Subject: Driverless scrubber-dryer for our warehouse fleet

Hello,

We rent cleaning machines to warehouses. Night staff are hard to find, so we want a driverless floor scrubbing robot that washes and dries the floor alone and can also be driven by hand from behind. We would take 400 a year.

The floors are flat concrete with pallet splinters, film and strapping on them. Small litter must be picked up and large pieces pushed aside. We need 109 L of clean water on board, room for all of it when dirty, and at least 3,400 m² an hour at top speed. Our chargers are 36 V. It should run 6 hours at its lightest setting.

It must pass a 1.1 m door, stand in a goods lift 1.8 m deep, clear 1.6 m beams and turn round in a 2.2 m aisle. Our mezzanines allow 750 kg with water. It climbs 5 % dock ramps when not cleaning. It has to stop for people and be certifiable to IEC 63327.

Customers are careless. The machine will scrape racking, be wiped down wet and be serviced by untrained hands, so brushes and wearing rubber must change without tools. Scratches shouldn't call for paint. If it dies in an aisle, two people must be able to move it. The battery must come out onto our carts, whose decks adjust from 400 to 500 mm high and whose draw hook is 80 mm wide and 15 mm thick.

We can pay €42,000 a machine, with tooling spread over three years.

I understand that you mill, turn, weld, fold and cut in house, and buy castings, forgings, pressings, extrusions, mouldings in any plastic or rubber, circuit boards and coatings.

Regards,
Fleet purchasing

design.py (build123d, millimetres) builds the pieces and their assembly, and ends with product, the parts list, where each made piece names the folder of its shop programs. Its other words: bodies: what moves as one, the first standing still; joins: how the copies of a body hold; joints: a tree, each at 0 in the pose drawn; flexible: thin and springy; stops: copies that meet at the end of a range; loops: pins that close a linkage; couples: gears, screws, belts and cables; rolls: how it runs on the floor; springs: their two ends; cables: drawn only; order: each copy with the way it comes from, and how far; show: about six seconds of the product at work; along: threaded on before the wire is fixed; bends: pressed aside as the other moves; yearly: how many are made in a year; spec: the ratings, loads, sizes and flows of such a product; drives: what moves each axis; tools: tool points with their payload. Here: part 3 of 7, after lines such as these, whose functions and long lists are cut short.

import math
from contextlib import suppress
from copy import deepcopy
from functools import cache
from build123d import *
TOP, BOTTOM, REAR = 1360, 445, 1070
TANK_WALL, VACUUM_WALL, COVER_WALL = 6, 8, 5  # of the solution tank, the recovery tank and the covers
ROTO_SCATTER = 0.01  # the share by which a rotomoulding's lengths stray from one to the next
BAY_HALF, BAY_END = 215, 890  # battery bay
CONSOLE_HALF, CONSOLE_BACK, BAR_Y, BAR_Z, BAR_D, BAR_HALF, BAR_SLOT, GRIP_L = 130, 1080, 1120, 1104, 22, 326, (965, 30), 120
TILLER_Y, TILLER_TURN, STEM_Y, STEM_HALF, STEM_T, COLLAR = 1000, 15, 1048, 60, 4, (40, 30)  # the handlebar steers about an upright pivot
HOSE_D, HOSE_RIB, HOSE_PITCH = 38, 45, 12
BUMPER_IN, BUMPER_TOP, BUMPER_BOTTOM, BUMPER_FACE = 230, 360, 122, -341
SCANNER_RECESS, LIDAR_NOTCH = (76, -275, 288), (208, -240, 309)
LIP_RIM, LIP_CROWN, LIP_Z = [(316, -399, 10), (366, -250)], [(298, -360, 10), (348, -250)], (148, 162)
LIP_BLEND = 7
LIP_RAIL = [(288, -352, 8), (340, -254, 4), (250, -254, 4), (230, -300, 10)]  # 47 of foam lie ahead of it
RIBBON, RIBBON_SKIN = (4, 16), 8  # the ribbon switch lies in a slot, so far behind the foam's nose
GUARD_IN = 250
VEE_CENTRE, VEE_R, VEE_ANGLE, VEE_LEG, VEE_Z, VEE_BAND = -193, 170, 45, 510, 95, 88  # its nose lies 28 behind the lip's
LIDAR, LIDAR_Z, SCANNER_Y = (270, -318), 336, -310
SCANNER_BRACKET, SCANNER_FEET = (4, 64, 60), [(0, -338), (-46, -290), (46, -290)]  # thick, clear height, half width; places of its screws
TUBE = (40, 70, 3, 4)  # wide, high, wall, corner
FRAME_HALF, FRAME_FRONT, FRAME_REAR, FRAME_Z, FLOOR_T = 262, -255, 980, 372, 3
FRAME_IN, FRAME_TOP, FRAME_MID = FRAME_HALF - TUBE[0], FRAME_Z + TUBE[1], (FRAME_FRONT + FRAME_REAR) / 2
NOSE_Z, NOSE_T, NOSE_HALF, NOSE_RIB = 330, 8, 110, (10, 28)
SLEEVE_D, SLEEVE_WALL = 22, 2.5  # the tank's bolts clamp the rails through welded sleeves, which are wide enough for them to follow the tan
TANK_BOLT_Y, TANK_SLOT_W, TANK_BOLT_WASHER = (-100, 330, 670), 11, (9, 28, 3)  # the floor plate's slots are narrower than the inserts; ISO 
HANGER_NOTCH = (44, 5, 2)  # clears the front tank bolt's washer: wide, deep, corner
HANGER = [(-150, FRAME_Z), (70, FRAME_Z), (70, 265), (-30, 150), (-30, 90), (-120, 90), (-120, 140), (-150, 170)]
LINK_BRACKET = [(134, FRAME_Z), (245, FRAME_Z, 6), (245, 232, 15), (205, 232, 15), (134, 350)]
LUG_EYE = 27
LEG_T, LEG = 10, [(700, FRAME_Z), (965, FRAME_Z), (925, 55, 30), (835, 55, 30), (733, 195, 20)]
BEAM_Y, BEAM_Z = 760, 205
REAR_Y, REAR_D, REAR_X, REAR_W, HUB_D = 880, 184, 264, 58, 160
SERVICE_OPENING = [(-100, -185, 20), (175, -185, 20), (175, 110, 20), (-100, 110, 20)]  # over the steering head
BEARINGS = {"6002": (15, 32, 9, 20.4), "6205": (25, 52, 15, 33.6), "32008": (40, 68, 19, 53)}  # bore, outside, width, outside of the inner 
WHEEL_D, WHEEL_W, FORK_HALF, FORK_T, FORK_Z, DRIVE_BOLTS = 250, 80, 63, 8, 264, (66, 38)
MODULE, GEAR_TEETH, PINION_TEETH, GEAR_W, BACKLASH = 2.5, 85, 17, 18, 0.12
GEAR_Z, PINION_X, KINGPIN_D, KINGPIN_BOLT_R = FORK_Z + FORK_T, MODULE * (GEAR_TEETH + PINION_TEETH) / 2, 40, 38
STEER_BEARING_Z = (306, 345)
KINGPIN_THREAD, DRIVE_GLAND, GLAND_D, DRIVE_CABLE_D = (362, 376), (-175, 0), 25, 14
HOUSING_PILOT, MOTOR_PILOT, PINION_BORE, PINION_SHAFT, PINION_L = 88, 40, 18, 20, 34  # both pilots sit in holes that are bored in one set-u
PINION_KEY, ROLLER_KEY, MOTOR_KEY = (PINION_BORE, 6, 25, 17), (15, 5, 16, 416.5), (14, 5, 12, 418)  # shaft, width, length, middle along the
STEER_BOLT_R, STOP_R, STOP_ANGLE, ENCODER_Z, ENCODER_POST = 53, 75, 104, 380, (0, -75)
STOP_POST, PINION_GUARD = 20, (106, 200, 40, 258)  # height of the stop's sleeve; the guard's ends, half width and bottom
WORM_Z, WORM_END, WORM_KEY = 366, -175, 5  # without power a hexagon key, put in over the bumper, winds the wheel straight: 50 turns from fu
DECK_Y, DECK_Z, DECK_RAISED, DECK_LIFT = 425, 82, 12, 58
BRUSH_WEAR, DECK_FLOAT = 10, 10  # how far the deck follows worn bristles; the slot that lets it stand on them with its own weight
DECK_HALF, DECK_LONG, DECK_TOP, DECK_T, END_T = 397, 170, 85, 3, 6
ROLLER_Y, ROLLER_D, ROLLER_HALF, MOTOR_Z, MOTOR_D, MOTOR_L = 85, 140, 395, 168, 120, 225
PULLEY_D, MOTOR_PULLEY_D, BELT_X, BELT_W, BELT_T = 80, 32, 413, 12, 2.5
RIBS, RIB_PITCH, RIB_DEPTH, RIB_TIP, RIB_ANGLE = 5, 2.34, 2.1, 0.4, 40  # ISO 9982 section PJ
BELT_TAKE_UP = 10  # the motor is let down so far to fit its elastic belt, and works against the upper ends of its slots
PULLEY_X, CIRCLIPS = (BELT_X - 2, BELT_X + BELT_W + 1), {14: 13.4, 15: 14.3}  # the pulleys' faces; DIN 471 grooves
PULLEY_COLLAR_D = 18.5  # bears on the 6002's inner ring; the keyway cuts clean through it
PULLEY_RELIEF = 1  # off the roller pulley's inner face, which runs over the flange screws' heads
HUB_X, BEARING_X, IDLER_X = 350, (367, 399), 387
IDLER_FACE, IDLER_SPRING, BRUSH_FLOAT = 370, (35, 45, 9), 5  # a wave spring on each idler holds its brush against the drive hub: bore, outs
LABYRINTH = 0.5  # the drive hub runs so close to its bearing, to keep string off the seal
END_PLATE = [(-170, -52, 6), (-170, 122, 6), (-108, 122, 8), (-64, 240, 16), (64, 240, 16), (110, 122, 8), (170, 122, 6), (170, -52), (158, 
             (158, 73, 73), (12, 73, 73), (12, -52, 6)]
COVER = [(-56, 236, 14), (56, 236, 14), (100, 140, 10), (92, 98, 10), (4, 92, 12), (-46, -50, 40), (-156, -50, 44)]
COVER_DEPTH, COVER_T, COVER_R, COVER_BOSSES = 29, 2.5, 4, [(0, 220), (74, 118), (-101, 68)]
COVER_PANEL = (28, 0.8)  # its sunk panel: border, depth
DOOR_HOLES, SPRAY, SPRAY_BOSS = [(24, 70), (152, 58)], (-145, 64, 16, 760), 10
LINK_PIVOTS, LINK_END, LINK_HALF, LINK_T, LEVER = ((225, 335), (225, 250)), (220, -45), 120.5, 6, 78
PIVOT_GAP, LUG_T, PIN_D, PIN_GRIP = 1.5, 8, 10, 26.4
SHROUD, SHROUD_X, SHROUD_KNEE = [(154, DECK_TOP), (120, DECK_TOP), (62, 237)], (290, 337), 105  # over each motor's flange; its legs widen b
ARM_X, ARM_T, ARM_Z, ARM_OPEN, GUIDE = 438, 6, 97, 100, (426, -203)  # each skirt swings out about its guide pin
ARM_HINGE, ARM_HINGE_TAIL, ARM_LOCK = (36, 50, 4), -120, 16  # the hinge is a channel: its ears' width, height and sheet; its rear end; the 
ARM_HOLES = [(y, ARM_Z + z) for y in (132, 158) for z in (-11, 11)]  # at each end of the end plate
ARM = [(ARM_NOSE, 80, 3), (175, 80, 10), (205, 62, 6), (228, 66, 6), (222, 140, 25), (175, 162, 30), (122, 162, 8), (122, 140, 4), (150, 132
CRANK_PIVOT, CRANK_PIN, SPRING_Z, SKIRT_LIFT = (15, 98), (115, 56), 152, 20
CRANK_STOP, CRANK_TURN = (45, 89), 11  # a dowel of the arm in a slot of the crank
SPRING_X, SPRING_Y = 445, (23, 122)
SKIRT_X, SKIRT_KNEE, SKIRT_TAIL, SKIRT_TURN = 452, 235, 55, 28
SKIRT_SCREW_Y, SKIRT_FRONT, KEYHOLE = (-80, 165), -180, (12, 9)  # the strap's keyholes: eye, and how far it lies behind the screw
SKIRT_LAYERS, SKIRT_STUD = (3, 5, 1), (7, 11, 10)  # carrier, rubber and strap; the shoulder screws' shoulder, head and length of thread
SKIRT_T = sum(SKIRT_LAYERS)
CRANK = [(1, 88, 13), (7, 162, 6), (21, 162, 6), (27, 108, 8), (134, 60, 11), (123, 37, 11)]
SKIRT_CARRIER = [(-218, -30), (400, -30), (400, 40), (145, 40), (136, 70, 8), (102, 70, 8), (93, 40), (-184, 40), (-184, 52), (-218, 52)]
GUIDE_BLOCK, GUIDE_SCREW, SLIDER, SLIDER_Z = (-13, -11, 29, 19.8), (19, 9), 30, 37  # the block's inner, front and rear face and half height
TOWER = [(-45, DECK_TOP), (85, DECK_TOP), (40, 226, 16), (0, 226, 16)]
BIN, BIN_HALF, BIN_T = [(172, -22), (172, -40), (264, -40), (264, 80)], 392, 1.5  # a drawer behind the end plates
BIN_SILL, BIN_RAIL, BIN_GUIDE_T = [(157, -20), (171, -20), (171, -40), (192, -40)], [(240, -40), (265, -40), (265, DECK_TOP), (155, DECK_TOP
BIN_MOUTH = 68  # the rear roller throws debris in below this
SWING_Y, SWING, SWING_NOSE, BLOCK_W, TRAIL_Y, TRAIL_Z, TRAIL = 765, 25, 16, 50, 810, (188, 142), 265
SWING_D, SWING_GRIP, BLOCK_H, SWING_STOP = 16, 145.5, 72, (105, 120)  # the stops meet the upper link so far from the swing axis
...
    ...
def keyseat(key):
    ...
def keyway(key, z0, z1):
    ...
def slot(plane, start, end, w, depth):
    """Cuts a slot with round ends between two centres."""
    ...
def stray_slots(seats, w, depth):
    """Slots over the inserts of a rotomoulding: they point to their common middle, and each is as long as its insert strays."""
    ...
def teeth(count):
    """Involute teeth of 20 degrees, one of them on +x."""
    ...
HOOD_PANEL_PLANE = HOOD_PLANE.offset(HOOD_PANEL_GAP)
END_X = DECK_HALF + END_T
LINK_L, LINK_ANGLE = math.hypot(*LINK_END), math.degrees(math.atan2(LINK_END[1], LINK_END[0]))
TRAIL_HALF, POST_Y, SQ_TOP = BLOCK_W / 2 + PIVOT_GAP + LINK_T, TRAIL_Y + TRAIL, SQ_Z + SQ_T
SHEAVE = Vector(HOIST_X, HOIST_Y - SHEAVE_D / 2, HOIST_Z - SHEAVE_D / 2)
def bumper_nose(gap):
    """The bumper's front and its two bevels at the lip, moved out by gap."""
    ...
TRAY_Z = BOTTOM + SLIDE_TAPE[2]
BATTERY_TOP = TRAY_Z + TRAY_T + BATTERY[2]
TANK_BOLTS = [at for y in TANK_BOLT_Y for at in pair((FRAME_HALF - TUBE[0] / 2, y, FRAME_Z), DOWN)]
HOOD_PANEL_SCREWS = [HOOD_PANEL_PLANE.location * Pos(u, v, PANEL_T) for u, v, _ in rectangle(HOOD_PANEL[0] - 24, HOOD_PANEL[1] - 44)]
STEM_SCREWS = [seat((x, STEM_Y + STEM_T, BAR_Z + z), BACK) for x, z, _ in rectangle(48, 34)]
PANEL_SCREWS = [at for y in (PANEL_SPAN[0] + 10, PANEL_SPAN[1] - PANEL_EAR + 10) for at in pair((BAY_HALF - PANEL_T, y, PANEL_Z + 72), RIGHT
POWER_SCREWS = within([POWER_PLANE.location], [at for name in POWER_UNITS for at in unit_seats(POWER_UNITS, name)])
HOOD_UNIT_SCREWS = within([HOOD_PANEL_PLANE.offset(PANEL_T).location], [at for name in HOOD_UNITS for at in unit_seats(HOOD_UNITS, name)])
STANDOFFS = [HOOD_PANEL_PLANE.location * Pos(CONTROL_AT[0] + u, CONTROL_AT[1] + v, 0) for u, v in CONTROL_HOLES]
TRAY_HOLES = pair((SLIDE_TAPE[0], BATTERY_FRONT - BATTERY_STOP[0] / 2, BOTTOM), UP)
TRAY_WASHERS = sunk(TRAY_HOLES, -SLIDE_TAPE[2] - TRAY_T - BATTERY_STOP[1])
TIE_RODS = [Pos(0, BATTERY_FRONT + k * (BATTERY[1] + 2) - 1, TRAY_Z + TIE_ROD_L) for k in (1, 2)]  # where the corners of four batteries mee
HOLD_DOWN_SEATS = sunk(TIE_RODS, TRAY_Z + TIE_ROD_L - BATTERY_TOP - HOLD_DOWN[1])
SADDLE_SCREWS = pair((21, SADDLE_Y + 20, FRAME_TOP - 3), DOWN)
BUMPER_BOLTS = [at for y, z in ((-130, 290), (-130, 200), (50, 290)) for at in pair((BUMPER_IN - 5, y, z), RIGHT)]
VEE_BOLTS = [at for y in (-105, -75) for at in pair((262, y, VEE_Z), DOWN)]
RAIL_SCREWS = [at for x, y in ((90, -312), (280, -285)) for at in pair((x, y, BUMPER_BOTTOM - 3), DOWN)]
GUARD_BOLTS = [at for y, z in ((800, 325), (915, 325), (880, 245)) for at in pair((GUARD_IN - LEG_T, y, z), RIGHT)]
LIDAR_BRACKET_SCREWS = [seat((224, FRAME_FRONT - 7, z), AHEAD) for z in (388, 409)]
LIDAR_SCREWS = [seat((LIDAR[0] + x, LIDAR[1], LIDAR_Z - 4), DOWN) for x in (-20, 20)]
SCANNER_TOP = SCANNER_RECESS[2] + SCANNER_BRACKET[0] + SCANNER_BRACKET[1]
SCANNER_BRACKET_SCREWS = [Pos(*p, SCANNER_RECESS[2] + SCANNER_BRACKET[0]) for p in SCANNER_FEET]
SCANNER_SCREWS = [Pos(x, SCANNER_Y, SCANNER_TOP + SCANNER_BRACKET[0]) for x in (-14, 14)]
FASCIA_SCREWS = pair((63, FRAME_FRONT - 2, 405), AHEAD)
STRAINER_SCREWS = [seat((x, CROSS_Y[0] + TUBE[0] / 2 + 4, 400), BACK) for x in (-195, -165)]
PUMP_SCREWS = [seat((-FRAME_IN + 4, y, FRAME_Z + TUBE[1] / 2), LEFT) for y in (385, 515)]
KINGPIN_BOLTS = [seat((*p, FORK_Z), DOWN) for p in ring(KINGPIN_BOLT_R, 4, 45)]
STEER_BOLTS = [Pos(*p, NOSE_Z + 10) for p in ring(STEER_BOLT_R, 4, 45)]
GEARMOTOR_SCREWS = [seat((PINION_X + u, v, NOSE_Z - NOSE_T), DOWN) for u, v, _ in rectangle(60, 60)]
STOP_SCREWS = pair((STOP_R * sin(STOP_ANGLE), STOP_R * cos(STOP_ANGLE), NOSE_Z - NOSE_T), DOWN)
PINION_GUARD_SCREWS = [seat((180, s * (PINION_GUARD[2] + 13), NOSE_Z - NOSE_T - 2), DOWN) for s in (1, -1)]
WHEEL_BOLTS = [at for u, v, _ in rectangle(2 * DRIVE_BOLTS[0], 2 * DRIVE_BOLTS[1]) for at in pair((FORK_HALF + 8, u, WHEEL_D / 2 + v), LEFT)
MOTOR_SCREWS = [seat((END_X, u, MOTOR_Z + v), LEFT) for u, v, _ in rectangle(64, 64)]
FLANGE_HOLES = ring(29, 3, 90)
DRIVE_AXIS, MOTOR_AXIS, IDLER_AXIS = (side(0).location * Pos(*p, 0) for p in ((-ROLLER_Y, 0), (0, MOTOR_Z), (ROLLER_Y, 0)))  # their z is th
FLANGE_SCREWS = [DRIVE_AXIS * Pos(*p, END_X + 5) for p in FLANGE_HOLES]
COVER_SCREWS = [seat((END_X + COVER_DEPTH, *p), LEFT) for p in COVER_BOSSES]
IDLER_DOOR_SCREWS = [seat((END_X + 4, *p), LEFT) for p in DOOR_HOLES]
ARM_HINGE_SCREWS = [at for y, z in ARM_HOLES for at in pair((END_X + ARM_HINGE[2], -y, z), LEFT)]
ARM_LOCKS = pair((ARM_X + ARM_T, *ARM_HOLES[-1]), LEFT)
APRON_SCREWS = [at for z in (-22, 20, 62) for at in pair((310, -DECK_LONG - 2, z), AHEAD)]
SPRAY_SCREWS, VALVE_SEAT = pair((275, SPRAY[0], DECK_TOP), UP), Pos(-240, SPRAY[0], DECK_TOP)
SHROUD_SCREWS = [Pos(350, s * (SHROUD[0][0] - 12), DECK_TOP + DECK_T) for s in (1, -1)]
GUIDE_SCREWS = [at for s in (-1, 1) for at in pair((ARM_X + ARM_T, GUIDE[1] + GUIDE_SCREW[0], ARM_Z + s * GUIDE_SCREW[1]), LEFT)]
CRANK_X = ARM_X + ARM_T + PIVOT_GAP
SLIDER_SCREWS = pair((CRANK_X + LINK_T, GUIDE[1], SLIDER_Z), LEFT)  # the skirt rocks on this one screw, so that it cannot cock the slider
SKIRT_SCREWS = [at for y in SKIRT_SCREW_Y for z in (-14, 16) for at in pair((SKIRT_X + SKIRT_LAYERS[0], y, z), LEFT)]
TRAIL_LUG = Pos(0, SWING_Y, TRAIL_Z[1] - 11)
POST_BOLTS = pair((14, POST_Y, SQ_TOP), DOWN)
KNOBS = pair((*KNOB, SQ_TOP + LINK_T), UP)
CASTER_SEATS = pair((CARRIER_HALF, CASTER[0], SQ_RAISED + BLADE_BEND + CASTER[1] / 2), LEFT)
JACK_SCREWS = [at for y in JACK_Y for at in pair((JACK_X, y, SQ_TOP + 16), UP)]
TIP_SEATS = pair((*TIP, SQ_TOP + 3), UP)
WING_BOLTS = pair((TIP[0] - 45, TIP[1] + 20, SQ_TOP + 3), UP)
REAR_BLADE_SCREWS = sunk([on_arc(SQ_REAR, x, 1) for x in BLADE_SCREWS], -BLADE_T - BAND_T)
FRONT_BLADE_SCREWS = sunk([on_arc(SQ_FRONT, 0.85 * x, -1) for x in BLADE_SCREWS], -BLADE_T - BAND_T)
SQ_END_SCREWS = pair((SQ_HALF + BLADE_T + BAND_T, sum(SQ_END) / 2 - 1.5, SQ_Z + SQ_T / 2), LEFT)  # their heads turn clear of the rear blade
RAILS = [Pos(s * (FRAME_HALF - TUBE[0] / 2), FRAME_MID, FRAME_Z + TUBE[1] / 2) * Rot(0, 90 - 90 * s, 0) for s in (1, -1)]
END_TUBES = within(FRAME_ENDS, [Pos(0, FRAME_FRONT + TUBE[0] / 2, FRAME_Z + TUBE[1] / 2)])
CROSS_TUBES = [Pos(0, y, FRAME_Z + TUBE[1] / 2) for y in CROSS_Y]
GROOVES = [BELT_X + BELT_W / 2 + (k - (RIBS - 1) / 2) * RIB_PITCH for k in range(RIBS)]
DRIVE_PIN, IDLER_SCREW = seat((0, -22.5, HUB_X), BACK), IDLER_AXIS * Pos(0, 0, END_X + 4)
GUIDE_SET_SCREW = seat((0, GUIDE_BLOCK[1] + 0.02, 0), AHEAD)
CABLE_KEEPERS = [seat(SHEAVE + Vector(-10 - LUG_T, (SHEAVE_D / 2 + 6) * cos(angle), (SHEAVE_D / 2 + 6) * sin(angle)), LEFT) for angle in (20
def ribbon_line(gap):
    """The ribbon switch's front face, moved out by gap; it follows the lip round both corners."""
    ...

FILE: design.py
def ribbon_room():
    mouth, floor = (folded(ribbon_line(gap), RIBBON[0] + 2 * gap, 10) for gap in (0.4, 0.1))
    return taper(plan(BUMPER_BOTTOM), mouth, RIBBON[1] + 0.5, floor)


def make_bumper_lip():
    with BuildPart() as lip:
        pad(plan(BUMPER_BOTTOM), mirrored(LIP_RIM), LIP_Z[0] - BUMPER_BOTTOM)
        add(taper(plan(LIP_Z[0]), mirrored(LIP_RIM), LIP_Z[1] - LIP_Z[0], mirrored(LIP_CROWN)))
        fillet([edge for edge in lip.edges().filter_by_position(Axis.Z, LIP_Z[0] - 0.1, LIP_Z[0] + 0.1) if edge.center().Y < LIP_RIM[1][1] - 1], LIP_BLEND)
        add(taper(plan(BUMPER_BOTTOM), bumper_nose(0.3), 45, bumper_nose(1.3)), mode=CUT)
        add(ribbon_room(), mode=CUT)
    return lip.part


def make_lip_rail():
    with BuildPart() as rail:
        pad(plan(BUMPER_BOTTOM), mirrored(LIP_RAIL), -3)
        stray_slots(RAIL_SCREWS, CLEAR[5], 3)
    return rail.part


def make_scanner_bracket():
    """A C that is open ahead of the scanner; the bumper's wall backs it against a push from the front."""
    (t, _, half), low, back = SCANNER_BRACKET, SCANNER_RECESS[2], SCANNER_RECESS[1] - 1
    with BuildPart() as bracket:
        pad(side(-half - 5), folded([(-360, low), (back, low), (back, SCANNER_TOP + t), (-360, SCANNER_TOP + t)], t, t), 2 * half + 10)
        pad(plan(low - 5), [(0, -356, 12), (half, -296, 6), (half, -270), (-half, -270), (-half, -296, 6)], 100, KEEP)
        drill(SCANNER_BRACKET_SCREWS, CLEAR[5], t + 1)
        drill(SCANNER_SCREWS, CLEAR[4], t + 1)
        drill([Pos(0, SCANNER_Y, low + t)], 11, t + 1)
    return bracket.part


def make_lidar_bracket():
    x = LIDAR_NOTCH[0] + 4
    with BuildPart() as bracket:
        pad(side(x), folded([(-356, LIDAR_Z - 4), (FRAME_FRONT, LIDAR_Z - 4), (FRAME_FRONT, 419)], 4, 4), 106)
        pad(plan(300), [(x, -240), (260, -240), (260, -270), (318, -290, 10), (318, -335, 10), (295, -356, 10), (x, -356, 10)], 150, KEEP)
        drill(LIDAR_BRACKET_SCREWS, CLEAR[6], 8)
        drill(LIDAR_SCREWS, CLEAR[4], 5)
    return bracket.part


def make_lidar_guard():
    x, y = LIDAR_NOTCH[0] + 4, FRAME_FRONT - 4
    with BuildPart() as guard:
        pad(side(x), folded([(y, 378), (y, 432), (-356, 432)], 3, 3), 106)
        pad(plan(300), [(x, -240), (260, -240), (260, -274), (312, -295, 10), (312, -335, 10), (290, -356, 10), (x, -356, 10)], 150, KEEP)
        drill(LIDAR_BRACKET_SCREWS, CLEAR[6], 4)
    return guard.part


def make_fascia():
    with BuildPart() as fascia:
        pad(Plane.XZ.offset(-FRAME_FRONT), mirrored([(165, 366, 5), (165, FRAME_TOP - 4, 5)]), 2)
        drill(FASCIA_SCREWS, CLEAR[6], 3)
        drill([seat((PINION_X, FRAME_FRONT - 2, WORM_Z), AHEAD)], 2 * WORM_KEY + 2, 3)  # for the steering's hand key
    return fascia.part


def make_handle_stem():
    with BuildPart() as stem:
        pad(plan(BAR_Z - 25), folded(mirrored([(-STEM_HALF, BAR_Y + 25), (-STEM_HALF, STEM_Y)]), STEM_T, STEM_T), 50)
        pad(side(-STEM_HALF), [(900, BAR_Z - 25), (BAR_Y + 25, BAR_Z - 25, 25), (BAR_Y + 25, BAR_Z + 25, 25), (900, BAR_Z + 25)], 2 * STEM_HALF, KEEP)
        peg([seat((0, BAR_Y, BAR_Z), LEFT)], BAR_D + 0.3, -STEM_HALF, STEM_HALF, CUT)
        drill(STEM_SCREWS, CLEAR[6], STEM_T + 1)
    return stem.part


def pipe(d, wall, length):
    with BuildPart() as tube:
        peg(HERE, d, 0, length)
        peg(HERE, d - 2 * wall, 0, length, CUT)
    return tube.part


def make_handlebar():
    return pipe(BAR_D, 2, 2 * BAR_HALF - 10)


def make_standpipe():
    return pipe(PIPE_D, 3, STANDPIPE_L)


def make_inlet_pipe():
    return pipe(HOSE_D, 3, STANDPIPE_L + INLET_TAIL)


def make_drain_spigot():
    return pipe(HOSE_D, 3, VACUUM_WALL + 40)


def make_conduit():
    return pipe(CONDUIT_D, 3, CONDUIT_L)


def make_stay_tube():
    return pipe(*STAY_TUBE)


def make_vacuum_gasket():
    with BuildPart() as gasket:
        pad(plan(0), rectangle(150, 150, 10), GASKET_T)
        drill([Pos(u, v, GASKET_T) for u, v, _ in rectangle(VACUUM_HOLES, VACUUM_HOLES)], 10, 4)
        drill([Pos(0, 0, GASKET_T)], PIPE_D + 4, 4)
    return gasket.part


# ---------------------------------------------------------------- frame
def box_tube(plane, length, section=TUBE):
    """A box section, centred on the plane."""
    w, h, wall, r = section
    pad(plane.offset(-length / 2), rectangle(w, h, r), length)
    pad(plane.offset(-length / 2), rectangle(w - 2 * wall, h - 2 * wall, r - wall), length, CUT)


def make_rail():
    half, w = (FRAME_REAR - FRAME_FRONT) / 2, TUBE[0] / 2
    with BuildPart() as rail:
        box_tube(Plane.XZ, 2 * half)
        pad(plan(-50), [(w + 1, -half - 1), (w + 1, half + 1), (-w - 1, half - 2 * w - 1), (-w - 1, 2 * w + 1 - half)], 100, KEEP)
        drill(within([RAILS[0].inverse()], TANK_BOLTS[::2]), SLEEVE_D, TUBE[1] + 1)
        drill(within([RAILS[1].inverse()], PUMP_SCREWS), RIVET_NUT[5][0], 9)
    return rail.part


def make_rail_sleeve():
    return pipe(SLEEVE_D, SLEEVE_WALL, TUBE[1])


def make_end_tube():
    w = TUBE[0] / 2
    with BuildPart() as tube:
        box_tube(Plane.YZ, 2 * FRAME_HALF)
        pad(plan(-50), mirrored([(FRAME_HALF + 1, -w - 1), (FRAME_IN - 1, w + 1)]), 100, KEEP)
        drill(within([END_TUBES[0].inverse()], sunk(LIDAR_BRACKET_SCREWS, 7) + sunk(FASCIA_SCREWS, 2)), RIVET_NUT[6][0], 4)
    return tube.part


def make_cross_tube():
    with BuildPart() as tube:
        box_tube(Plane.YZ, 2 * FRAME_IN)
        drill(within([CROSS_TUBES[0].inverse()], STRAINER_SCREWS), RIVET_NUT[5][0], 9)
    return tube.part


def make_axle_beam():
    with BuildPart() as beam:
        box_tube(Plane.YZ, 2 * (GUARD_IN - LEG_T))
        peg([Pos(0, SWING_Y - BEAM_Y, 0)], SWING_D, -TUBE[1], TUBE[1], CUT)
    return beam.part


def make_floor_plate():
    """The slots for the tank's bolts point to their common middle, so that a tank of any shrinkage goes on and stands centred."""
    middle = Vector(0, (TANK_BOLT_Y[0] + TANK_BOLT_Y[-1]) / 2)
    with BuildPart() as floor:
        pad(plan(FRAME_TOP), mirrored([(FRAME_HALF - 8, -224, 6), (FRAME_HALF - 8, FRAME_REAR - 8, 6)]), FLOOR_T)
        for s in (1, -1):
            for y, length in FLOOR_SLOTS:
                pad(Plane((s * FLOOR_SLOT[0], y, FRAME_TOP)), stadium(FLOOR_SLOT[1], length), FLOOR_T, CUT)
        drill([Pos(*FLOOR_HOLE, BOTTOM)], FLOOR_HOLE_D, 4)
        pad(plan(FRAME_TOP), SERVICE_OPENING, FLOOR_T, CUT)
        drill([Pos(*OUTLET, BOTTOM)], 34, 4)
        for at in TANK_BOLTS:
            bolt = Vector(at.position.X, at.position.Y)
            stray = (bolt - middle) * ROTO_SCATTER
            slot(plan(FRAME_TOP), bolt - stray, bolt + stray, TANK_SLOT_W, FLOOR_T)
        drill(TRAY_HOLES + SADDLE_SCREWS, CLINCH[6][0], 7)
    return floor.part


def make_nose_bracket():
    low = NOSE_Z - NOSE_T
    with BuildPart() as nose:
        pad(Plane.XZ.offset(-NOSE_HALF), folded([(-FRAME_IN, 420), (-FRAME_IN, low), (FRAME_IN, low), (FRAME_IN, 420)], NOSE_T, 10), 2 * NOSE_HALF)
        drill([Pos(0, 0, NOSE_Z)], HOUSING_PILOT, 9)
        drill([Pos(PINION_X, 0, NOSE_Z)], MOTOR_PILOT, 9)
        drill([Pos(*DRIVE_GLAND, NOSE_Z)], GLAND_D + 0.5, 9)
        drill(STEER_BOLTS + STOP_SCREWS, 8, 20)
        drill(GEARMOTOR_SCREWS, CLEAR[6], 9)
        drill([Pos(*ENCODER_POST, NOSE_Z)], 5, 9)
        drill(PINION_GUARD_SCREWS, 6, 11)
    return nose.part


def make_nose_rib():
    t, high = NOSE_RIB
    with BuildPart() as rib:
        pad(Plane.XZ.offset(-t / 2), mirrored([(FRAME_IN - 20, 0), (FRAME_IN - 20, -12), (130, -high)]), t)
    return rib.part


def make_pinion_guard():
    x0, x1, half, low = PINION_GUARD
    top = NOSE_Z - NOSE_T - 2
    with BuildPart() as guard:
        pad(side(x0), folded([(-half - 23, top), (-half, top), (-half, low), (half, low), (half, top), (half + 23, top)], 2, 2), x1 - x0)
        drill(PINION_GUARD_SCREWS, CLEAR[6], 3)
    return guard.part


@cache
def make_left_hanger():
    """Carries the bumper on its side and the diverter on its foot."""
    x, foot, (wide, deep, corner) = BUMPER_IN - 5, VEE_Z + 4, HANGER_NOTCH
    with BuildPart() as hanger:
        pad(Plane.XZ.offset(-100), folded([(x, FRAME_Z), (x, foot), (290, foot)], 5, 6), 300)
        pad(side(200), HANGER, 100, KEEP)
        pad(Plane((x, TANK_BOLT_Y[0], FRAME_Z), x_dir=BACK, z_dir=LEFT), rectangle(wide, 2 * deep, corner), 5, CUT)
        drill(BUMPER_BOLTS[::2], ROOMY[8], 6)
        drill(VEE_BOLTS[::2], CLEAR[8], 10)
    return hanger.part


def make_right_hanger():
    return mirror(make_left_hanger(), Plane.YZ)


def make_link_bracket():
    with BuildPart() as bracket:
        pad(side(0), LINK_BRACKET, LUG_T)
        drill([seat((LUG_T, *p), LEFT) for p in LINK_PIVOTS], 8, 9)
    return bracket.part


def make_actuator_lug():
    with BuildPart() as lug:
        pad(side(-5), [(-15, -LUG_EYE), (15, -LUG_EYE), (15, 15, 15), (-15, 15, 15)], 10)
        drill([seat((5, 0, 0), LEFT)], PIN_D + 0.2, 11)
    return lug.part


def make_actuator_saddle():
    with BuildPart() as saddle:
        pad(side(-30), folded([(SADDLE_Y + 30, FRAME_TOP), (SADDLE_Y, FRAME_TOP), (SADDLE_Y, HOIST_Z - 30)], 3, 3), 60)
        pad(Plane.XZ.offset(-900), mirrored([(30, HOIST_Z - 30, 30), (30, FRAME_TOP)]), 200, KEEP)
        drill([seat((0, SADDLE_Y, HOIST_Z), AHEAD)], 40.4, 4)
        drill(SADDLE_SCREWS, CLEAR[6], 4)
    return saddle.part


def make_sheave_lug():
    with BuildPart() as lug:
        pad(side(0), [(944, FRAME_Z), (980, FRAME_Z), (1018, SHEAVE.Z + 12, 8), (990, SHEAVE.Z - 16, 12), (958, SHEAVE.Z - 16, 12)], -LUG_T)
        drill([seat((0, SHEAVE.Y, SHEAVE.Z), LEFT)], 8, 9)
        peg(CABLE_KEEPERS, 5, 0, 30, CUT)
    return lug.part


def make_axle_leg():
    with BuildPart() as leg:
        pad(side(0), LEG, LEG_T)
        drill([seat((LEG_T, REAR_Y, REAR_D / 2), LEFT)], 20.2, 11)
        drill([Pos(LEG_T - GUARD_IN, 0, 0) * at for at in GUARD_BOLTS[::2]], ROOMY[8], 11)
    return leg.part


def make_swing_stop():
    near, far = (tuple((Pos(0, SWING_Y) * Rot(0, 0, -SWING) * Pos(TRAIL_HALF, reach)).position)[:2] for reach in SWING_STOP)
    front, rear = BEAM_Y - TUBE[0] / 2 + 4, BEAM_Y + TUBE[0] / 2
    with BuildPart() as stop:
        pad(plan(-LUG_T / 2), [(90, front), (150, front), (150, rear), (far[0] + 16, far[1], 6), far, near, (90, rear)], LUG_T)
    return stop.part


def make_battery_tray():
    t, (front, rear), top = TRAY_T, TRAY_SPAN, TRAY_Z + TRAY_H
    with BuildPart() as tray:
        pad(Plane.XZ.offset(7 - rear), folded([(-TRAY_HALF, top), (-TRAY_HALF, TRAY_Z), (TRAY_HALF, TRAY_Z), (TRAY_HALF, top)], t, t), rear - front - 14)
        pad(side(7 - TRAY_HALF), folded([(front, top), (front, TRAY_Z), (rear, TRAY_Z), (rear, top)], t, t), 2 * TRAY_HALF - 14)
        drill(TRAY_HOLES, WIDE_HOLE_D, 0, 4)
        drill(TIE_RODS, 8, TIE_ROD_L)
        pad(Plane((0, front, TRAY_Z + 42), x_dir=LEFT, z_dir=BACK), stadium(100, 24), t, CUT)  # the battery cart's hook draws it out
    return tray.part


def make_tray_guide():
    """Leads the tray in, and fences the cable ways off from it."""
    (high, t, long, flare), x = TRAY_GUIDE, TRAY_HALF + TRAY_PLAY
    with BuildPart() as guide:
        pad(plan(-high / 2), folded([(x, TRAY_SPAN[1]), (x, TRAY_GUIDE_FRONT + long), (x + flare, TRAY_GUIDE_FRONT)], t, t), high)
    return guide.part


def make_tray_stop():
    """Ends the tray's way over its screws, short of the vacuum motor."""
    t, high = TRAY_STOP
    with BuildPart() as stop:
        brick(-TRAY_HALF, TRAY_HALF, TRAY_SPAN[1], TRAY_SPAN[1] + t, BOTTOM, BOTTOM + high)
    return stop.part


def make_battery_stop():
    """Takes the pack's push straight to the two tray screws."""
    w, high = BATTERY_STOP
    with BuildPart() as stop:
        brick(10 - TRAY_HALF, TRAY_HALF - 10, BATTERY_FRONT - w, BATTERY_FRONT, TRAY_Z + TRAY_T, TRAY_Z + TRAY_T + high)
        drill(TRAY_WASHERS, WIDE_HOLE_D, high + 1)
    return stop.part


def make_hold_down():
    """Lies on the inner edges of all six batteries, between their posts."""
    with BuildPart() as bar:
        brick(-HOLD_DOWN[0] / 2, HOLD_DOWN[0] / 2, *HOLD_DOWN_SPAN, BATTERY_TOP, BATTERY_TOP + HOLD_DOWN[1])
        drill(HOLD_DOWN_SEATS, CLEAR[8], HOLD_DOWN[1] + 1)
    return bar.part


def make_power_panel():
    (front, rear), low, top = PANEL_SPAN, PANEL_Z - PANEL_T, PANEL_Z + 88
    with BuildPart() as panel:
        pad(Plane.XZ.offset(-rear), folded([(-BAY_HALF, top), (-BAY_HALF, low), (BAY_HALF, low), (BAY_HALF, top)], PANEL_T, 4), rear - front)
        for s in (1, -1):
            pad(Plane((s * (PANEL_HALF + 50), (front + rear) / 2, low)), rectangle(100, rear - front - 2 * PANEL_EAR, 8), 100, CUT)
        drill(PANEL_SCREWS, WIDE_HOLE_D, 4)
        drill(POWER_SCREWS, CLINCH[5][0], 7)
    return panel.part


def make_hood_panel():
    local = [HOOD_PANEL_PLANE.location.inverse()]
    with BuildPart() as panel:
        pad(plan(0), rectangle(*HOOD_PANEL, 6), PANEL_T)
        stray_slots(within(local, HOOD_PANEL_SCREWS), CLEAR[6], PANEL_T)
        drill(within(local, HOOD_UNIT_SCREWS), CLINCH[5][0], 7)
        drill(within(local, STANDOFFS), 4.2, 1, 4)
    return panel.part


# ---------------------------------------------------------------- steered drive and rear wheels
def make_steering_housing():
    """Seats two ISO 355 tapered roller bearings 32008."""
    seat_r, (low, high), w = BEARINGS["32008"][1] / 2 - PRESS, STEER_BEARING_Z, BEARINGS["32008"][2]
    z0, z1 = low - 2, high + w + 2
    with BuildPart() as housing:
        spin([(seat_r + 1, z0), (43, z0), (HOUSING_PILOT / 2 - FIT, z0 + 1), (HOUSING_PILOT / 2 - FIT, NOSE_Z), (62, NOSE_Z), (62, NOSE_Z + 10), (44, NOSE_Z + 10), (44, z1), (seat_r + 1, z1), (seat_r, z1 - 1),
              (seat_r, high), (31, high), (31, low + w), (seat_r, low + w), (seat_r, z0 + 1)])
        drill(STEER_BOLTS, CLEAR[8], 11)
    return housing.part


def make_kingpin():
    r, flange, low = KINGPIN_D / 2, GEAR_Z + GEAR_W, STEER_BEARING_Z[0]
    with BuildPart() as pin:
        spin([(0, FORK_Z + 1), (r - 1, FORK_Z + 1), (r - 0.02, FORK_Z + 2), (r - 0.02, flange), (50, flange), (50, flange + 12), (24, flange + 12), (24, low), (r + PRESS, low),
              (r + PRESS, KINGPIN_THREAD[0] - 1), (r, KINGPIN_THREAD[0]), (r, KINGPIN_THREAD[1] - 1), (r - 1, KINGPIN_THREAD[1]), (6, KINGPIN_THREAD[1]), (6, ENCODER_Z + 29), (5, ENCODER_Z + 30), (0, ENCODER_Z + 30)])
        drill(sunk(KINGPIN_BOLTS, FORK_T + GEAR_W), 8, 13)
    return pin.part


def make_steering_gear():
    with BuildPart() as gear:
        extrude(teeth(GEAR_TEETH), GEAR_W, dir=UP)
        peg(HERE, KINGPIN_D, 0, GEAR_W, CUT)
        peg([Pos(*p) for p in ring(KINGPIN_BOLT_R, 4, 45)], CLEAR[8], 0, GEAR_W, CUT)
        peg([Pos(0, STOP_R)], 10, 0, GEAR_W, CUT)
    return gear.part


def make_pinion():
    with BuildPart() as pinion:
        extrude(teeth(PINION_TEETH), GEAR_W + 2, dir=UP)
        peg(HERE, 32, GEAR_W + 2, PINION_L)
        peg(HERE, PINION_BORE, 0, PINION_L, CUT)
        keyway(PINION_KEY, 0, PINION_L)
    return pinion.part


def make_fork_top():
    with BuildPart() as top:
        pad(plan(FORK_Z), rectangle(2 * FORK_HALF + 16, 136, 10), FORK_T)
        drill([Pos(0, 0, GEAR_Z)], KINGPIN_D + 0.2, 9)
        drill(KINGPIN_BOLTS, CLEAR[8], 9)
    return top.part


def make_fork_leg():
    z = WHEEL_D / 2
    with BuildPart() as leg:
        pad(side(0), mirrored([(26, z + 26, 26), (26, z - 54, 4), (82, z - 54, 10), (82, z + 55, 20), (60, FORK_Z)]), FORK_T)
        drill([Pos(FORK_T - FORK_HALF, 0, 0) * at for at in WHEEL_BOLTS[::2]], 8, 17)
    return leg.part


def make_stub_axle():
    leg = GUARD_IN - REAR_X
    with BuildPart() as axle:
        spin([(0, -47), (8.5, -47), (10, -45.5), (10, leg), (22, leg), (22, -6), (16, -6), (16, 0), (12.5, 0), (12.5, 46.5), (11.5, 47.5), (0, 47.5)])
        blind([Pos(0, 0, 47.5)], 8, 19)
    return axle.part


def make_wheel_hub():
    r, bore = HUB_D / 2, BEARINGS["6205"][1] / 2 - PRESS
    with BuildPart() as hub:  # two 6205 bearing seats
        spin([(26.5, 0), (r - 1, 0), (r, 1), (r, REAR_W), (r - 5, REAR_W), (bore, 52), (bore, 33), (23, 33), (23, 15), (bore, 15), (bore, 0.5)])
    return hub.part


def make_wheel_spacer():
    return pipe(32, 3, 18)


def make_wheel_cap():
    with BuildPart() as cap:
        spin([(4.5, 0), (16, 0), (16, 1), (25, 1), (25, 3.5), (24.5, 4), (4.5, 4)])
    return cap.part


# ---------------------------------------------------------------- scrub deck
def channel_link(half, length, inner_r=8):
    """Two bushed ears joined by a web that keeps clear of both pivots."""
    ear, web, free = 15, 32, 52
    with BuildPart() as link:
        pad(Plane.XZ.offset(-length - ear), folded([(half, -ear), (half, web), (-half, web), (-half, -ear)], LINK_T, inner_r), length + 2 * ear)
        pad(side(-half), [(-ear, -ear, ear), (length + ear, -ear, ear), (length + ear, ear, ear), (length - free, ear), (length - free, web), (free, web), (free, ear), (-ear, ear, ear)], 2 * half, KEEP)
        peg([seat((0, u, 0), LEFT) for u in (0, length)], 12, -half, half, CUT)
    return link.part


def make_deck_link():
    return channel_link(LINK_HALF, LINK_L)


def make_lift_lever():
    with BuildPart() as lever:
        pad(side(-5), [(-16, LEVER + 16, 16), (-16, 52, 16), (20, 32), (160, 32), (160, 42), (28, 58, 8), (14 + DECK_FLOAT, LEVER + 16, 15)], 10)
        pad(Plane((-5, DECK_FLOAT / 2, LEVER), x_dir=BACK, z_dir=LEFT), stadium(PIN_D + DECK_FLOAT + 0.2, PIN_D + 0.2), 10, CUT)
    return lever.part


def clevis_pin(d, head, grip, groove, clip):
    """A headed pin with a groove for a DIN 6799 clip."""
    r = d / 2 - 0.02
    with BuildPart() as pin:
        spin([(0, 3), (head / 2 - 0.5, 3), (head / 2, 2.5), (head / 2, 0), (r, 0), (r, -grip), (groove / 2, -grip), (groove / 2, -grip - clip - 0.05), (r, -grip - clip - 0.05),
              (r, -grip - 4), (r - 1, -grip - 5), (0, -grip - 5)])
    return pin.part


def make_actuator_pin():
    return clevis_pin(PIN_D, 15, PIN_GRIP, 8, 1)


def make_deck_housing():
    with BuildPart() as housing:
        pad(side(-DECK_HALF), folded([(DECK_LONG, BIN_MOUTH), (DECK_LONG, DECK_TOP), (-DECK_LONG, DECK_TOP), (-DECK_LONG, -37)], DECK_T, 3), 2 * DECK_HALF)
        drill([*SPRAY_SCREWS, VALVE_SEAT], CLEAR[8], 4)
        drill(within([Rot(0, 0, turn) for turn in (0, 180)], SHROUD_SCREWS), CLINCH[6][0], 2 * DECK_T + 1)
        drill(APRON_SCREWS, CLEAR[5], 6)
    return housing.part


def make_end_plate():
    with BuildPart() as plate:
        pad(side(DECK_HALF), END_PLATE, END_T)
        drill([DRIVE_AXIS * Pos(0, 0, END_X)], 46.2, 7)
        drill([MOTOR_AXIS * Pos(0, -BELT_TAKE_UP / 2, END_X)], 52 + BELT_TAKE_UP, 7)
        for at in MOTOR_SCREWS:  # slots, to tension the belt
            slot(Plane(at.position, x_dir=BACK, z_dir=LEFT), (0, -BELT_TAKE_UP), (0, 0), CLEAR[6], -END_T)
        drill(sunk(FLANGE_SCREWS, 5) + sunk(COVER_SCREWS, COVER_DEPTH), 5, 7)
        drill(sunk(IDLER_DOOR_SCREWS, 4), 6, 7)
        drill([seat((END_X, s * y, z), LEFT) for s in (1, -1) for y, z in ARM_HOLES], 6, 7)  # either end takes the skirt's hinge
    return plate.part


def make_motor_shroud():
    _, (foot, low), (crown, top) = SHROUD
    x0, x1 = SHROUD_X
    with BuildPart() as shroud:
        pad(side(x0), folded(mirrored(SHROUD)[::-1], DECK_T, 8), DECK_HALF - x0)
        brick(x0, x1, -crown - 1, crown + 1, top - 20, top + DECK_T, CUT)
        for s in (1, -1):
            leg = Plane((0, s * foot, low), x_dir=LEFT, z_dir=Vector(LEFT).cross(Vector(0, s * (crown - foot), top - low)))
            pad(leg.offset(-20), [(x0, 20), (x1, SHROUD_KNEE), (x1, 200), (x0, 200)], 40, CUT)
        drill(SHROUD_SCREWS, CLEAR[6], DECK_T + 1)
    return shroud.part


def make_deck_tower():
    with BuildPart() as tower:
        pad(side(0), TOWER, LUG_T)
        drill([seat((LUG_T, y + LINK_END[0] - DECK_Y, z + LINK_END[1] - DECK_Z), LEFT) for y, z in LINK_PIVOTS], 8, 9)
    return tower.part


def make_apron():
    with BuildPart() as apron:
        pad(Plane.XZ.offset(DECK_LONG), mirrored([(DECK_HALF, -44, 4), (DECK_HALF, 120, 6), (160, 120, 6), (145, DECK_TOP - 2, 6)]), 2)
        drill(APRON_SCREWS, CLEAR[5], 3)
    return apron.part

def make_bearing_housing():
    bore = BEARINGS["6002"][1] / 2 - PRESS
    with BuildPart() as housing:  # two 6002 bearing seats
        spin([(16.5, BEARING_X[0]), (22.5, BEARING_X[0]), (23, BEARING_X[0] + 0.5), (23, END_X), (35, END_X), (35, END_X + 5), (16.5, END_X + 5), (bore, END_X + 4.5),
              (bore, BEARING_X[1]), (14, BEARING_X[1]), (14, BEARING_X[0] + 9), (bore, BEARING_X[0] + 9), (bore, BEARING_X[0] + 0.5)])
        drill([Pos(*p, END_X + 5) for p in FLANGE_HOLES], CLEAR[5], 6)
    return housing.part


def circlip_end(d):
    """The corners of a pulley's shaft from its circlip groove to its end."""
    r, groove, x = d / 2 - FIT / 2, CIRCLIPS[d] / 2, PULLEY_X[1]
    return [(r, x), (groove, x), (groove, x + 1.1), (r, x + 1.1), (r, x + 2.2), (r - 0.3, x + 2.5), (0, x + 2.5)]


def make_drive_shaft():
    with BuildPart() as shaft:
        spin([(0, HUB_X - 13), (14, HUB_X - 13), (17, HUB_X - 10), (17, BEARING_X[0] - LABYRINTH), (10, BEARING_X[0] - LABYRINTH), (10, BEARING_X[0]), (7.5 + K5, BEARING_X[0]),
              (7.5 + K5, END_X + 4.5), (7.5 - FIT / 2, END_X + 5), *circlip_end(ROLLER_KEY[0])])
        peg([DRIVE_PIN], 6, -1, 46, CUT)
        keyseat(ROLLER_KEY)
    return shaft.part


def belt_grooves(r):
    """The corners of a pulley's rim, from the deck outward."""
    wide = RIB_TIP / 2 + RIB_DEPTH * tan(RIB_ANGLE / 2)
    return [corner for z in GROOVES for corner in ((r, z - wide), (r - RIB_DEPTH, z - RIB_TIP / 2), (r - RIB_DEPTH, z + RIB_TIP / 2), (r, z + wide))]


def roller_pulley_section(grooved):
    r, collar, z0, z1 = PULLEY_D / 2, PULLEY_COLLAR_D / 2, PULLEY_X[0] + PULLEY_RELIEF, PULLEY_X[1]
    return [(7.5, END_X + 5), (collar, END_X + 5), (collar, z0), (r - 0.5, z0), (r, z0 + 0.5), *grooved * belt_grooves(r), (r, z1 - 0.5), (r - 0.5, z1), (7.5, z1)]


def motor_pulley_section(grooved):
    r, (z0, z1) = MOTOR_PULLEY_D / 2, PULLEY_X
    return [(7, z0), (r - 0.5, z0), (r, z0 + 0.5), *grooved * belt_grooves(r), (r, z1 - 0.5), (r - 0.5, z1), (7, z1)]


def make_roller_pulley():
    with BuildPart() as pulley:
        spin(roller_pulley_section(True))
        keyway(ROLLER_KEY, END_X, PULLEY_X[1])
    return pulley.part


def make_motor_pulley():
    with BuildPart() as pulley:
        spin(motor_pulley_section(True))
        keyway(MOTOR_KEY, *PULLEY_X)
    return pulley.part


def belt_cover_body(wall=0):
    body, (border, deep) = taper(side(END_X), inset(COVER, wall), COVER_DEPTH - wall, inset(COVER, wall + 1)), COVER_PANEL
    body, rim = body.fillet(COVER_R - wall, body.faces().sort_by(Axis.X)[-1].edges()), [(*p[:2], 6) for p in inset(COVER, border)]
    return body if wall else body.cut(taper(side(END_X + COVER_DEPTH), rim, -deep, inset(rim, deep)))


def belt_cover_room():
    with BuildPart() as room:
        add(belt_cover_body(COVER_T))
        for at in COVER_SCREWS:
            spin([(0, 0), (5.8, 0), (5.2, -COVER_DEPTH), (0, -COVER_DEPTH)], at, CUT)
    return room.part


def make_belt_cover():
    with BuildPart() as cover:
        add(belt_cover_body())
        add(belt_cover_room(), mode=CUT)
        for at in COVER_SCREWS:
            spin([(0, 0), (2.75, 0), (3.1, -COVER_DEPTH), (0, -COVER_DEPTH)], at, CUT)
    return cover.part


def make_idler_door():
    with BuildPart() as door:
        pad(side(END_X), [(8, -45, 6), (168, -45, 6), (168, 70, 6), (116, 70, 6), (104, 82, 6), (8, 82, 6)], 4)
        drill([*IDLER_DOOR_SCREWS, IDLER_SCREW], CLEAR[6], 5)
    return door.part


def make_idler_stub():
    with BuildPart() as stub:
        spin([(0, IDLER_X - 3), (7, IDLER_X - 3), (7.5 + K5, IDLER_X - 2.5), (7.5 + K5, IDLER_X + 9), (10, IDLER_X + 9), (10, END_X), (0, END_X)])
        blind([Pos(0, 0, END_X)], 6, 10)
    return stub.part


def make_idler_plug():
    """Slides in the brush's core, and comes away with the door; its spigot holds the spring."""
    r, bore = 24.9, BEARINGS["6002"][1] / 2 - PUSH
    spigot, tip = IDLER_SPRING[0] / 2 + PUSH, IDLER_FACE - IDLER_SPRING[2] + BRUSH_FLOAT
    with BuildPart() as plug:
        spin([(12, tip), (spigot - 0.5, tip), (spigot, tip + 0.5), (spigot, IDLER_FACE), (23, IDLER_FACE), (r, IDLER_FACE + 3), (r, IDLER_X + 9), (16.5, IDLER_X + 9), (bore, IDLER_X + 8.5), (bore, IDLER_X),
              (14, IDLER_X), (14, IDLER_X - 6), (12, IDLER_X - 6)])
    return plug.part


def make_spray_bar():
    _, _, w, length = SPRAY
    with BuildPart() as bar:
        pad(side(-length / 2), rectangle(w, w, 2), length)
        pad(side(-length / 2), rectangle(w - 4, w - 4), length, CUT)
        drill([Pos(VALVE_SEAT.position.X, 0, w / 2)], 6, w / 2)
        drill([seat((70 * k - 350, 0, -w / 2), DOWN) for k in range(11)], 1.5, w / 2)
    return bar.part


def make_spray_boss():
    """Welded on the spray bar: two hang it, and the third takes the valve."""
    return pipe(16, 4, SPRAY_BOSS)


def make_debris_bin():
    with BuildPart() as tray:
        pad(side(-BIN_HALF), folded(BIN, BIN_T, 2), BIN_HALF + DECK_HALF)
        drill([seat((70 * k - 350, (BIN[1][0] + BIN[2][0]) / 2, BIN[1][1]), DOWN) for k in range(11)], 5, 3)  # the water drains
    return tray.part


def make_bin_end():
    with BuildPart() as end:
        pad(side(-BIN_HALF), [(*p, 3) for p in (*BIN[1:], (BIN[0][0], BIN[3][1]))], -BIN_T)
    return end.part


def make_bin_front():
    """Shuts against the rail's end; the shut skirt arm stands across its pull."""
    front, rear, top = BIN[0][0], BIN_RAIL[1][0] + BIN_GUIDE_T, DECK_TOP + 5
    with BuildPart() as end:
        pad(Plane.XZ.offset(-rear), folded([(ARM_X - 1, top), (DECK_HALF, top), (DECK_HALF, BIN[1][1] - BIN_GUIDE_T)], BIN_T, 2), rear - front)
        pad(Plane((DECK_HALF + 21, (front + rear) / 2, top)), stadium(20, 70), -BIN_T, CUT)
    return end.part


def make_bin_sill():
    with BuildPart() as sill:
        pad(side(-DECK_HALF), folded(BIN_SILL[::-1], BIN_GUIDE_T, 2), 2 * DECK_HALF)
    return sill.part


def make_bin_rail():
    with BuildPart() as rail:
        pad(side(-DECK_HALF), folded(BIN_RAIL[::-1], BIN_GUIDE_T, 2), 2 * DECK_HALF)
    return rail.part


def make_skirt_hinge():
    """A channel from end to end, so that the open arm can't twist it."""
    (w, high, t), (x, y), r, tail = ARM_HINGE, GUIDE, 14, ARM_HINGE_TAIL
    with BuildPart() as hinge:
        pad(Plane.XZ.offset(-tail), folded([(x + r, high / 2), (END_X, high / 2), (END_X, -high / 2), (x + r, -high / 2)], t, t), tail - y + w / 2)
        pad(plan(-high / 2), [(END_X, y - w / 2), (x + r, y - w / 2, r), (x + r, y + w / 2, r), (x, tail, 5), (END_X, tail)], high, KEEP)
        peg([Pos(x, y)], PIN_D + 2, -high, high, CUT)
        drill([Pos(0, 0, -ARM_Z) * at for at in ARM_HINGE_SCREWS[::2]], CLEAR[6], t + 1)
    return hinge.part


def make_skirt_arm():
    local = [Pos(-ARM_X, 0, 0)]
    with BuildPart() as arm:
        pad(side(0), ARM, ARM_T)
        drill(within(local, GUIDE_SCREWS[::2] + ARM_LOCKS[:1]), CLEAR[6], 7)
        drill([seat((ARM_T, *CRANK_STOP), LEFT)], 5, 7)
        drill([seat((ARM_T, *CRANK_PIVOT), LEFT)], 8, 7)
        drill([seat((ARM_T, SPRING_Y[1] + 7, SPRING_Z), LEFT)], 4.5, 7)
    return arm.part


def make_skirt_crank():
    down = Vector(CRANK_STOP)
    up = Vector(CRANK_PIVOT) + (down - Vector(CRANK_PIVOT)).rotate(Axis.Z, -CRANK_TURN)
    play = (up - down).normalized() * 0.2
    with BuildPart() as crank:
        pad(side(0), CRANK, LINK_T)
        slot(side(0), down + play, up - play, 5.4, LINK_T)
        drill([seat((LINK_T, *CRANK_PIVOT), LEFT)], 12, 7)
        drill([seat((LINK_T, *CRANK_PIN), LEFT)], 8, 7)
        drill([seat((LINK_T, CRANK_PIVOT[0], SPRING_Z), LEFT)], 4.5, 7)
    return crank.part


def make_skirt_spring():
    return pipe(14, 2, SPRING_Y[1] - SPRING_Y[0])


def make_guide_block():
    (inner, front, rear, half), outer = GUIDE_BLOCK, ARM_X - GUIDE[0]
    with BuildPart() as block:
        brick(inner, outer, front, rear, -half, half)
        peg(HERE, PIN_D, -half, half, CUT)
        drill([GUIDE_SET_SCREW], 6, -front - 2)
        blind([seat((outer, GUIDE_SCREW[0], s * GUIDE_SCREW[1]), LEFT) for s in (1, -1)], 6, 13)
    return block.part


def make_skirt_slider():
    w, out = SLIDER / 2, CRANK_X + LINK_T - GUIDE[0]
    with BuildPart() as slider:
        brick(-w, out, -w, w, -w, w)
        peg(HERE, PIN_D + 0.1, -w, w, CUT)
        blind([seat((out, 0, 0), LEFT)], 8, 11)
    return slider.part


def skirt_layer(gap, t, front, z0, z1):
    """One of the skirt's three layers, gap outside the carrier's inner face; its tail turns in toward the squeegee."""
    line = [(SKIRT_X, front), (SKIRT_X, SKIRT_KNEE), (SKIRT_X - SKIRT_TAIL * sin(SKIRT_TURN), SKIRT_KNEE + SKIRT_TAIL * cos(SKIRT_TURN))]
    pad(plan(z0), folded([p[:2] for p in beside(line, -gap - t)], t, 25 + gap), z1 - z0)


@cache
def make_left_skirt_carrier():
    with BuildPart() as carrier:
        skirt_layer(0, SKIRT_LAYERS[0], -230, -40, 80)
        pad(side(400), SKIRT_CARRIER, 100, KEEP)
        slot(side(SKIRT_X), (CRANK_PIN[0] - 2, CRANK_PIN[1]), (CRANK_PIN[0] + 10, CRANK_PIN[1]), PIN_D + 0.2, 3)
        drill(SLIDER_SCREWS[:1], PIN_D + 0.2, 0, 4)
        drill(SKIRT_SCREWS[::2], 5.2, SKIRT_T)
    return carrier.part


@cache
def make_left_skirt():
    with BuildPart() as skirt:
        skirt_layer(*SKIRT_LAYERS[:2], SKIRT_FRONT, -ROLLER_D / 2, 42)
        pad(side(400), [(SKIRT_FRONT, -30), (SKIRT_FRONT + 22, -ROLLER_D / 2, 10), (400, -ROLLER_D / 2), (400, 42), (SKIRT_FRONT, 42, 8)], 100, KEEP)
        drill(SKIRT_SCREWS[::2], SKIRT_STUD[0] + 1, 1, SKIRT_T)
    return skirt.part


@cache
def make_left_skirt_strap():
    """The latch draws it back until its slots' front ends bear on the screws; unlatched, it slides forward and lifts off."""
    with BuildPart() as strap:
        skirt_layer(SKIRT_T - SKIRT_LAYERS[2], SKIRT_LAYERS[2], SKIRT_FRONT - 5, -28, 28)
        for _, y, z in (tuple(at.position) for at in SKIRT_SCREWS[::2]):
            slot(side(SKIRT_X), (y + 0.1, z), (y + KEYHOLE[1], z), SKIRT_STUD[0] + 0.2, SKIRT_T)
            drill([seat((SKIRT_X + SKIRT_T, y + KEYHOLE[1], z), LEFT)], KEYHOLE[0], SKIRT_T)
    return strap.part


def make_right_skirt_carrier():
    return mirror(make_left_skirt_carrier(), Plane.YZ)


def make_right_skirt():
    return mirror(make_left_skirt(), Plane.YZ)


def make_right_skirt_strap():
    return mirror(make_left_skirt_strap(), Plane.YZ)


# ---------------------------------------------------------------- squeegee and diverter
def make_swing_block():
    w, low = BLOCK_W / 2, TRAIL_LUG.position.Z
    with BuildPart() as block:
        brick(-w, w, -SWING_NOSE, 80 - SWING_NOSE, 0, BLOCK_H)
        peg(HERE, SWING_D + 2, 0, BLOCK_H, CUT)
        blind([at for z in TRAIL_Z for at in pair((w, TRAIL_Y - SWING_Y, z - low), LEFT)], 8, 15)
    return block.part


def make_trailing_link():
    with BuildPart() as link:
        add(channel_link(TRAIL_HALF, TRAIL))
        drill([Pos(0, HOIST_Y - TRAIL_Y, 32)], 6.6, 7)  # for the lift cable's nipple
    return link.part


def make_squeegee_post():
    w, low = BLOCK_W / 2, SQ_TOP + LINK_T
    with BuildPart() as post:
        brick(-w, w, -15, 15, 0, TRAIL_Z[0] + 15 - low)
        blind([at for z in TRAIL_Z for at in pair((w, 0, z - low), LEFT)], 8, 15)
        blind([seat((at.position.X, 0, 0), DOWN) for at in POST_BOLTS], 6, 16)
    return post.part


def make_squeegee_carrier():
    top, front, knee, rear = SQ_TOP + LINK_T, CASTER[0] - 20, CASTER[0] + 24, 1172
    with BuildPart() as carrier:
        pad(Plane.XZ.offset(-rear), folded([(CARRIER_HALF, 48), (CARRIER_HALF, top), (-CARRIER_HALF, top), (-CARRIER_HALF, 48)], LINK_T, 8), rear - front)
        pad(plan(0), mirrored([(CARRIER_HALF, front), (CARRIER_HALF, knee), (CARRIER_HALF - 20, knee), (CARRIER_HALF - 20, rear - 4, 6)]), top, KEEP)
        for x, y, w in ((0, SLEEVE_Y, HOSE_D + 10), *((s * KNOB[0], KNOB[1], CLEAR[8]) for s in (1, -1))):  # open slots let the tool break away
            pad(Plane((x, y + 30 - w / 2, SQ_TOP)), stadium(w, 60), LINK_T, CUT)
        drill(POST_BOLTS, CLEAR[6], 7)
        _, y, z = CASTER_SEATS[0].position
        slot(side(-CARRIER_HALF), (y, z - CASTER_SET), (y, z + CASTER_SET), 8.4, 2 * CARRIER_HALF)
        drill(JACK_SCREWS, 6, 17)
    return carrier.part


def make_squeegee_body():
    ends = [[(s * SQ_HALF, y - r + math.sqrt(r * r - SQ_HALF ** 2)) for s in (-1, 1)] for y, r in (SQ_REAR, SQ_FRONT)]
    with BuildPart() as body:
        with BuildSketch(plan(SQ_Z)):
            with BuildLine():
                for (right, left), (y, _) in zip(ends, (SQ_REAR, SQ_FRONT)):
                    ThreePointArc(right, (0, y), left)
                for rear, front in zip(*ends):
                    Line(rear, front)
            make_face()
        extrude(amount=SQ_T)
        drill([Pos(0, SLEEVE_Y, SQ_TOP)], HOSE_D, SQ_T + 1)
        drill(KNOBS + TIP_SEATS, 8, SQ_T + 8)
        drill(WING_BOLTS, 6, SQ_T + 4)
        blind(sunk(REAR_BLADE_SCREWS + FRONT_BLADE_SCREWS + SQ_END_SCREWS, BLADE_T + BAND_T), 5, 12)
    return body.part
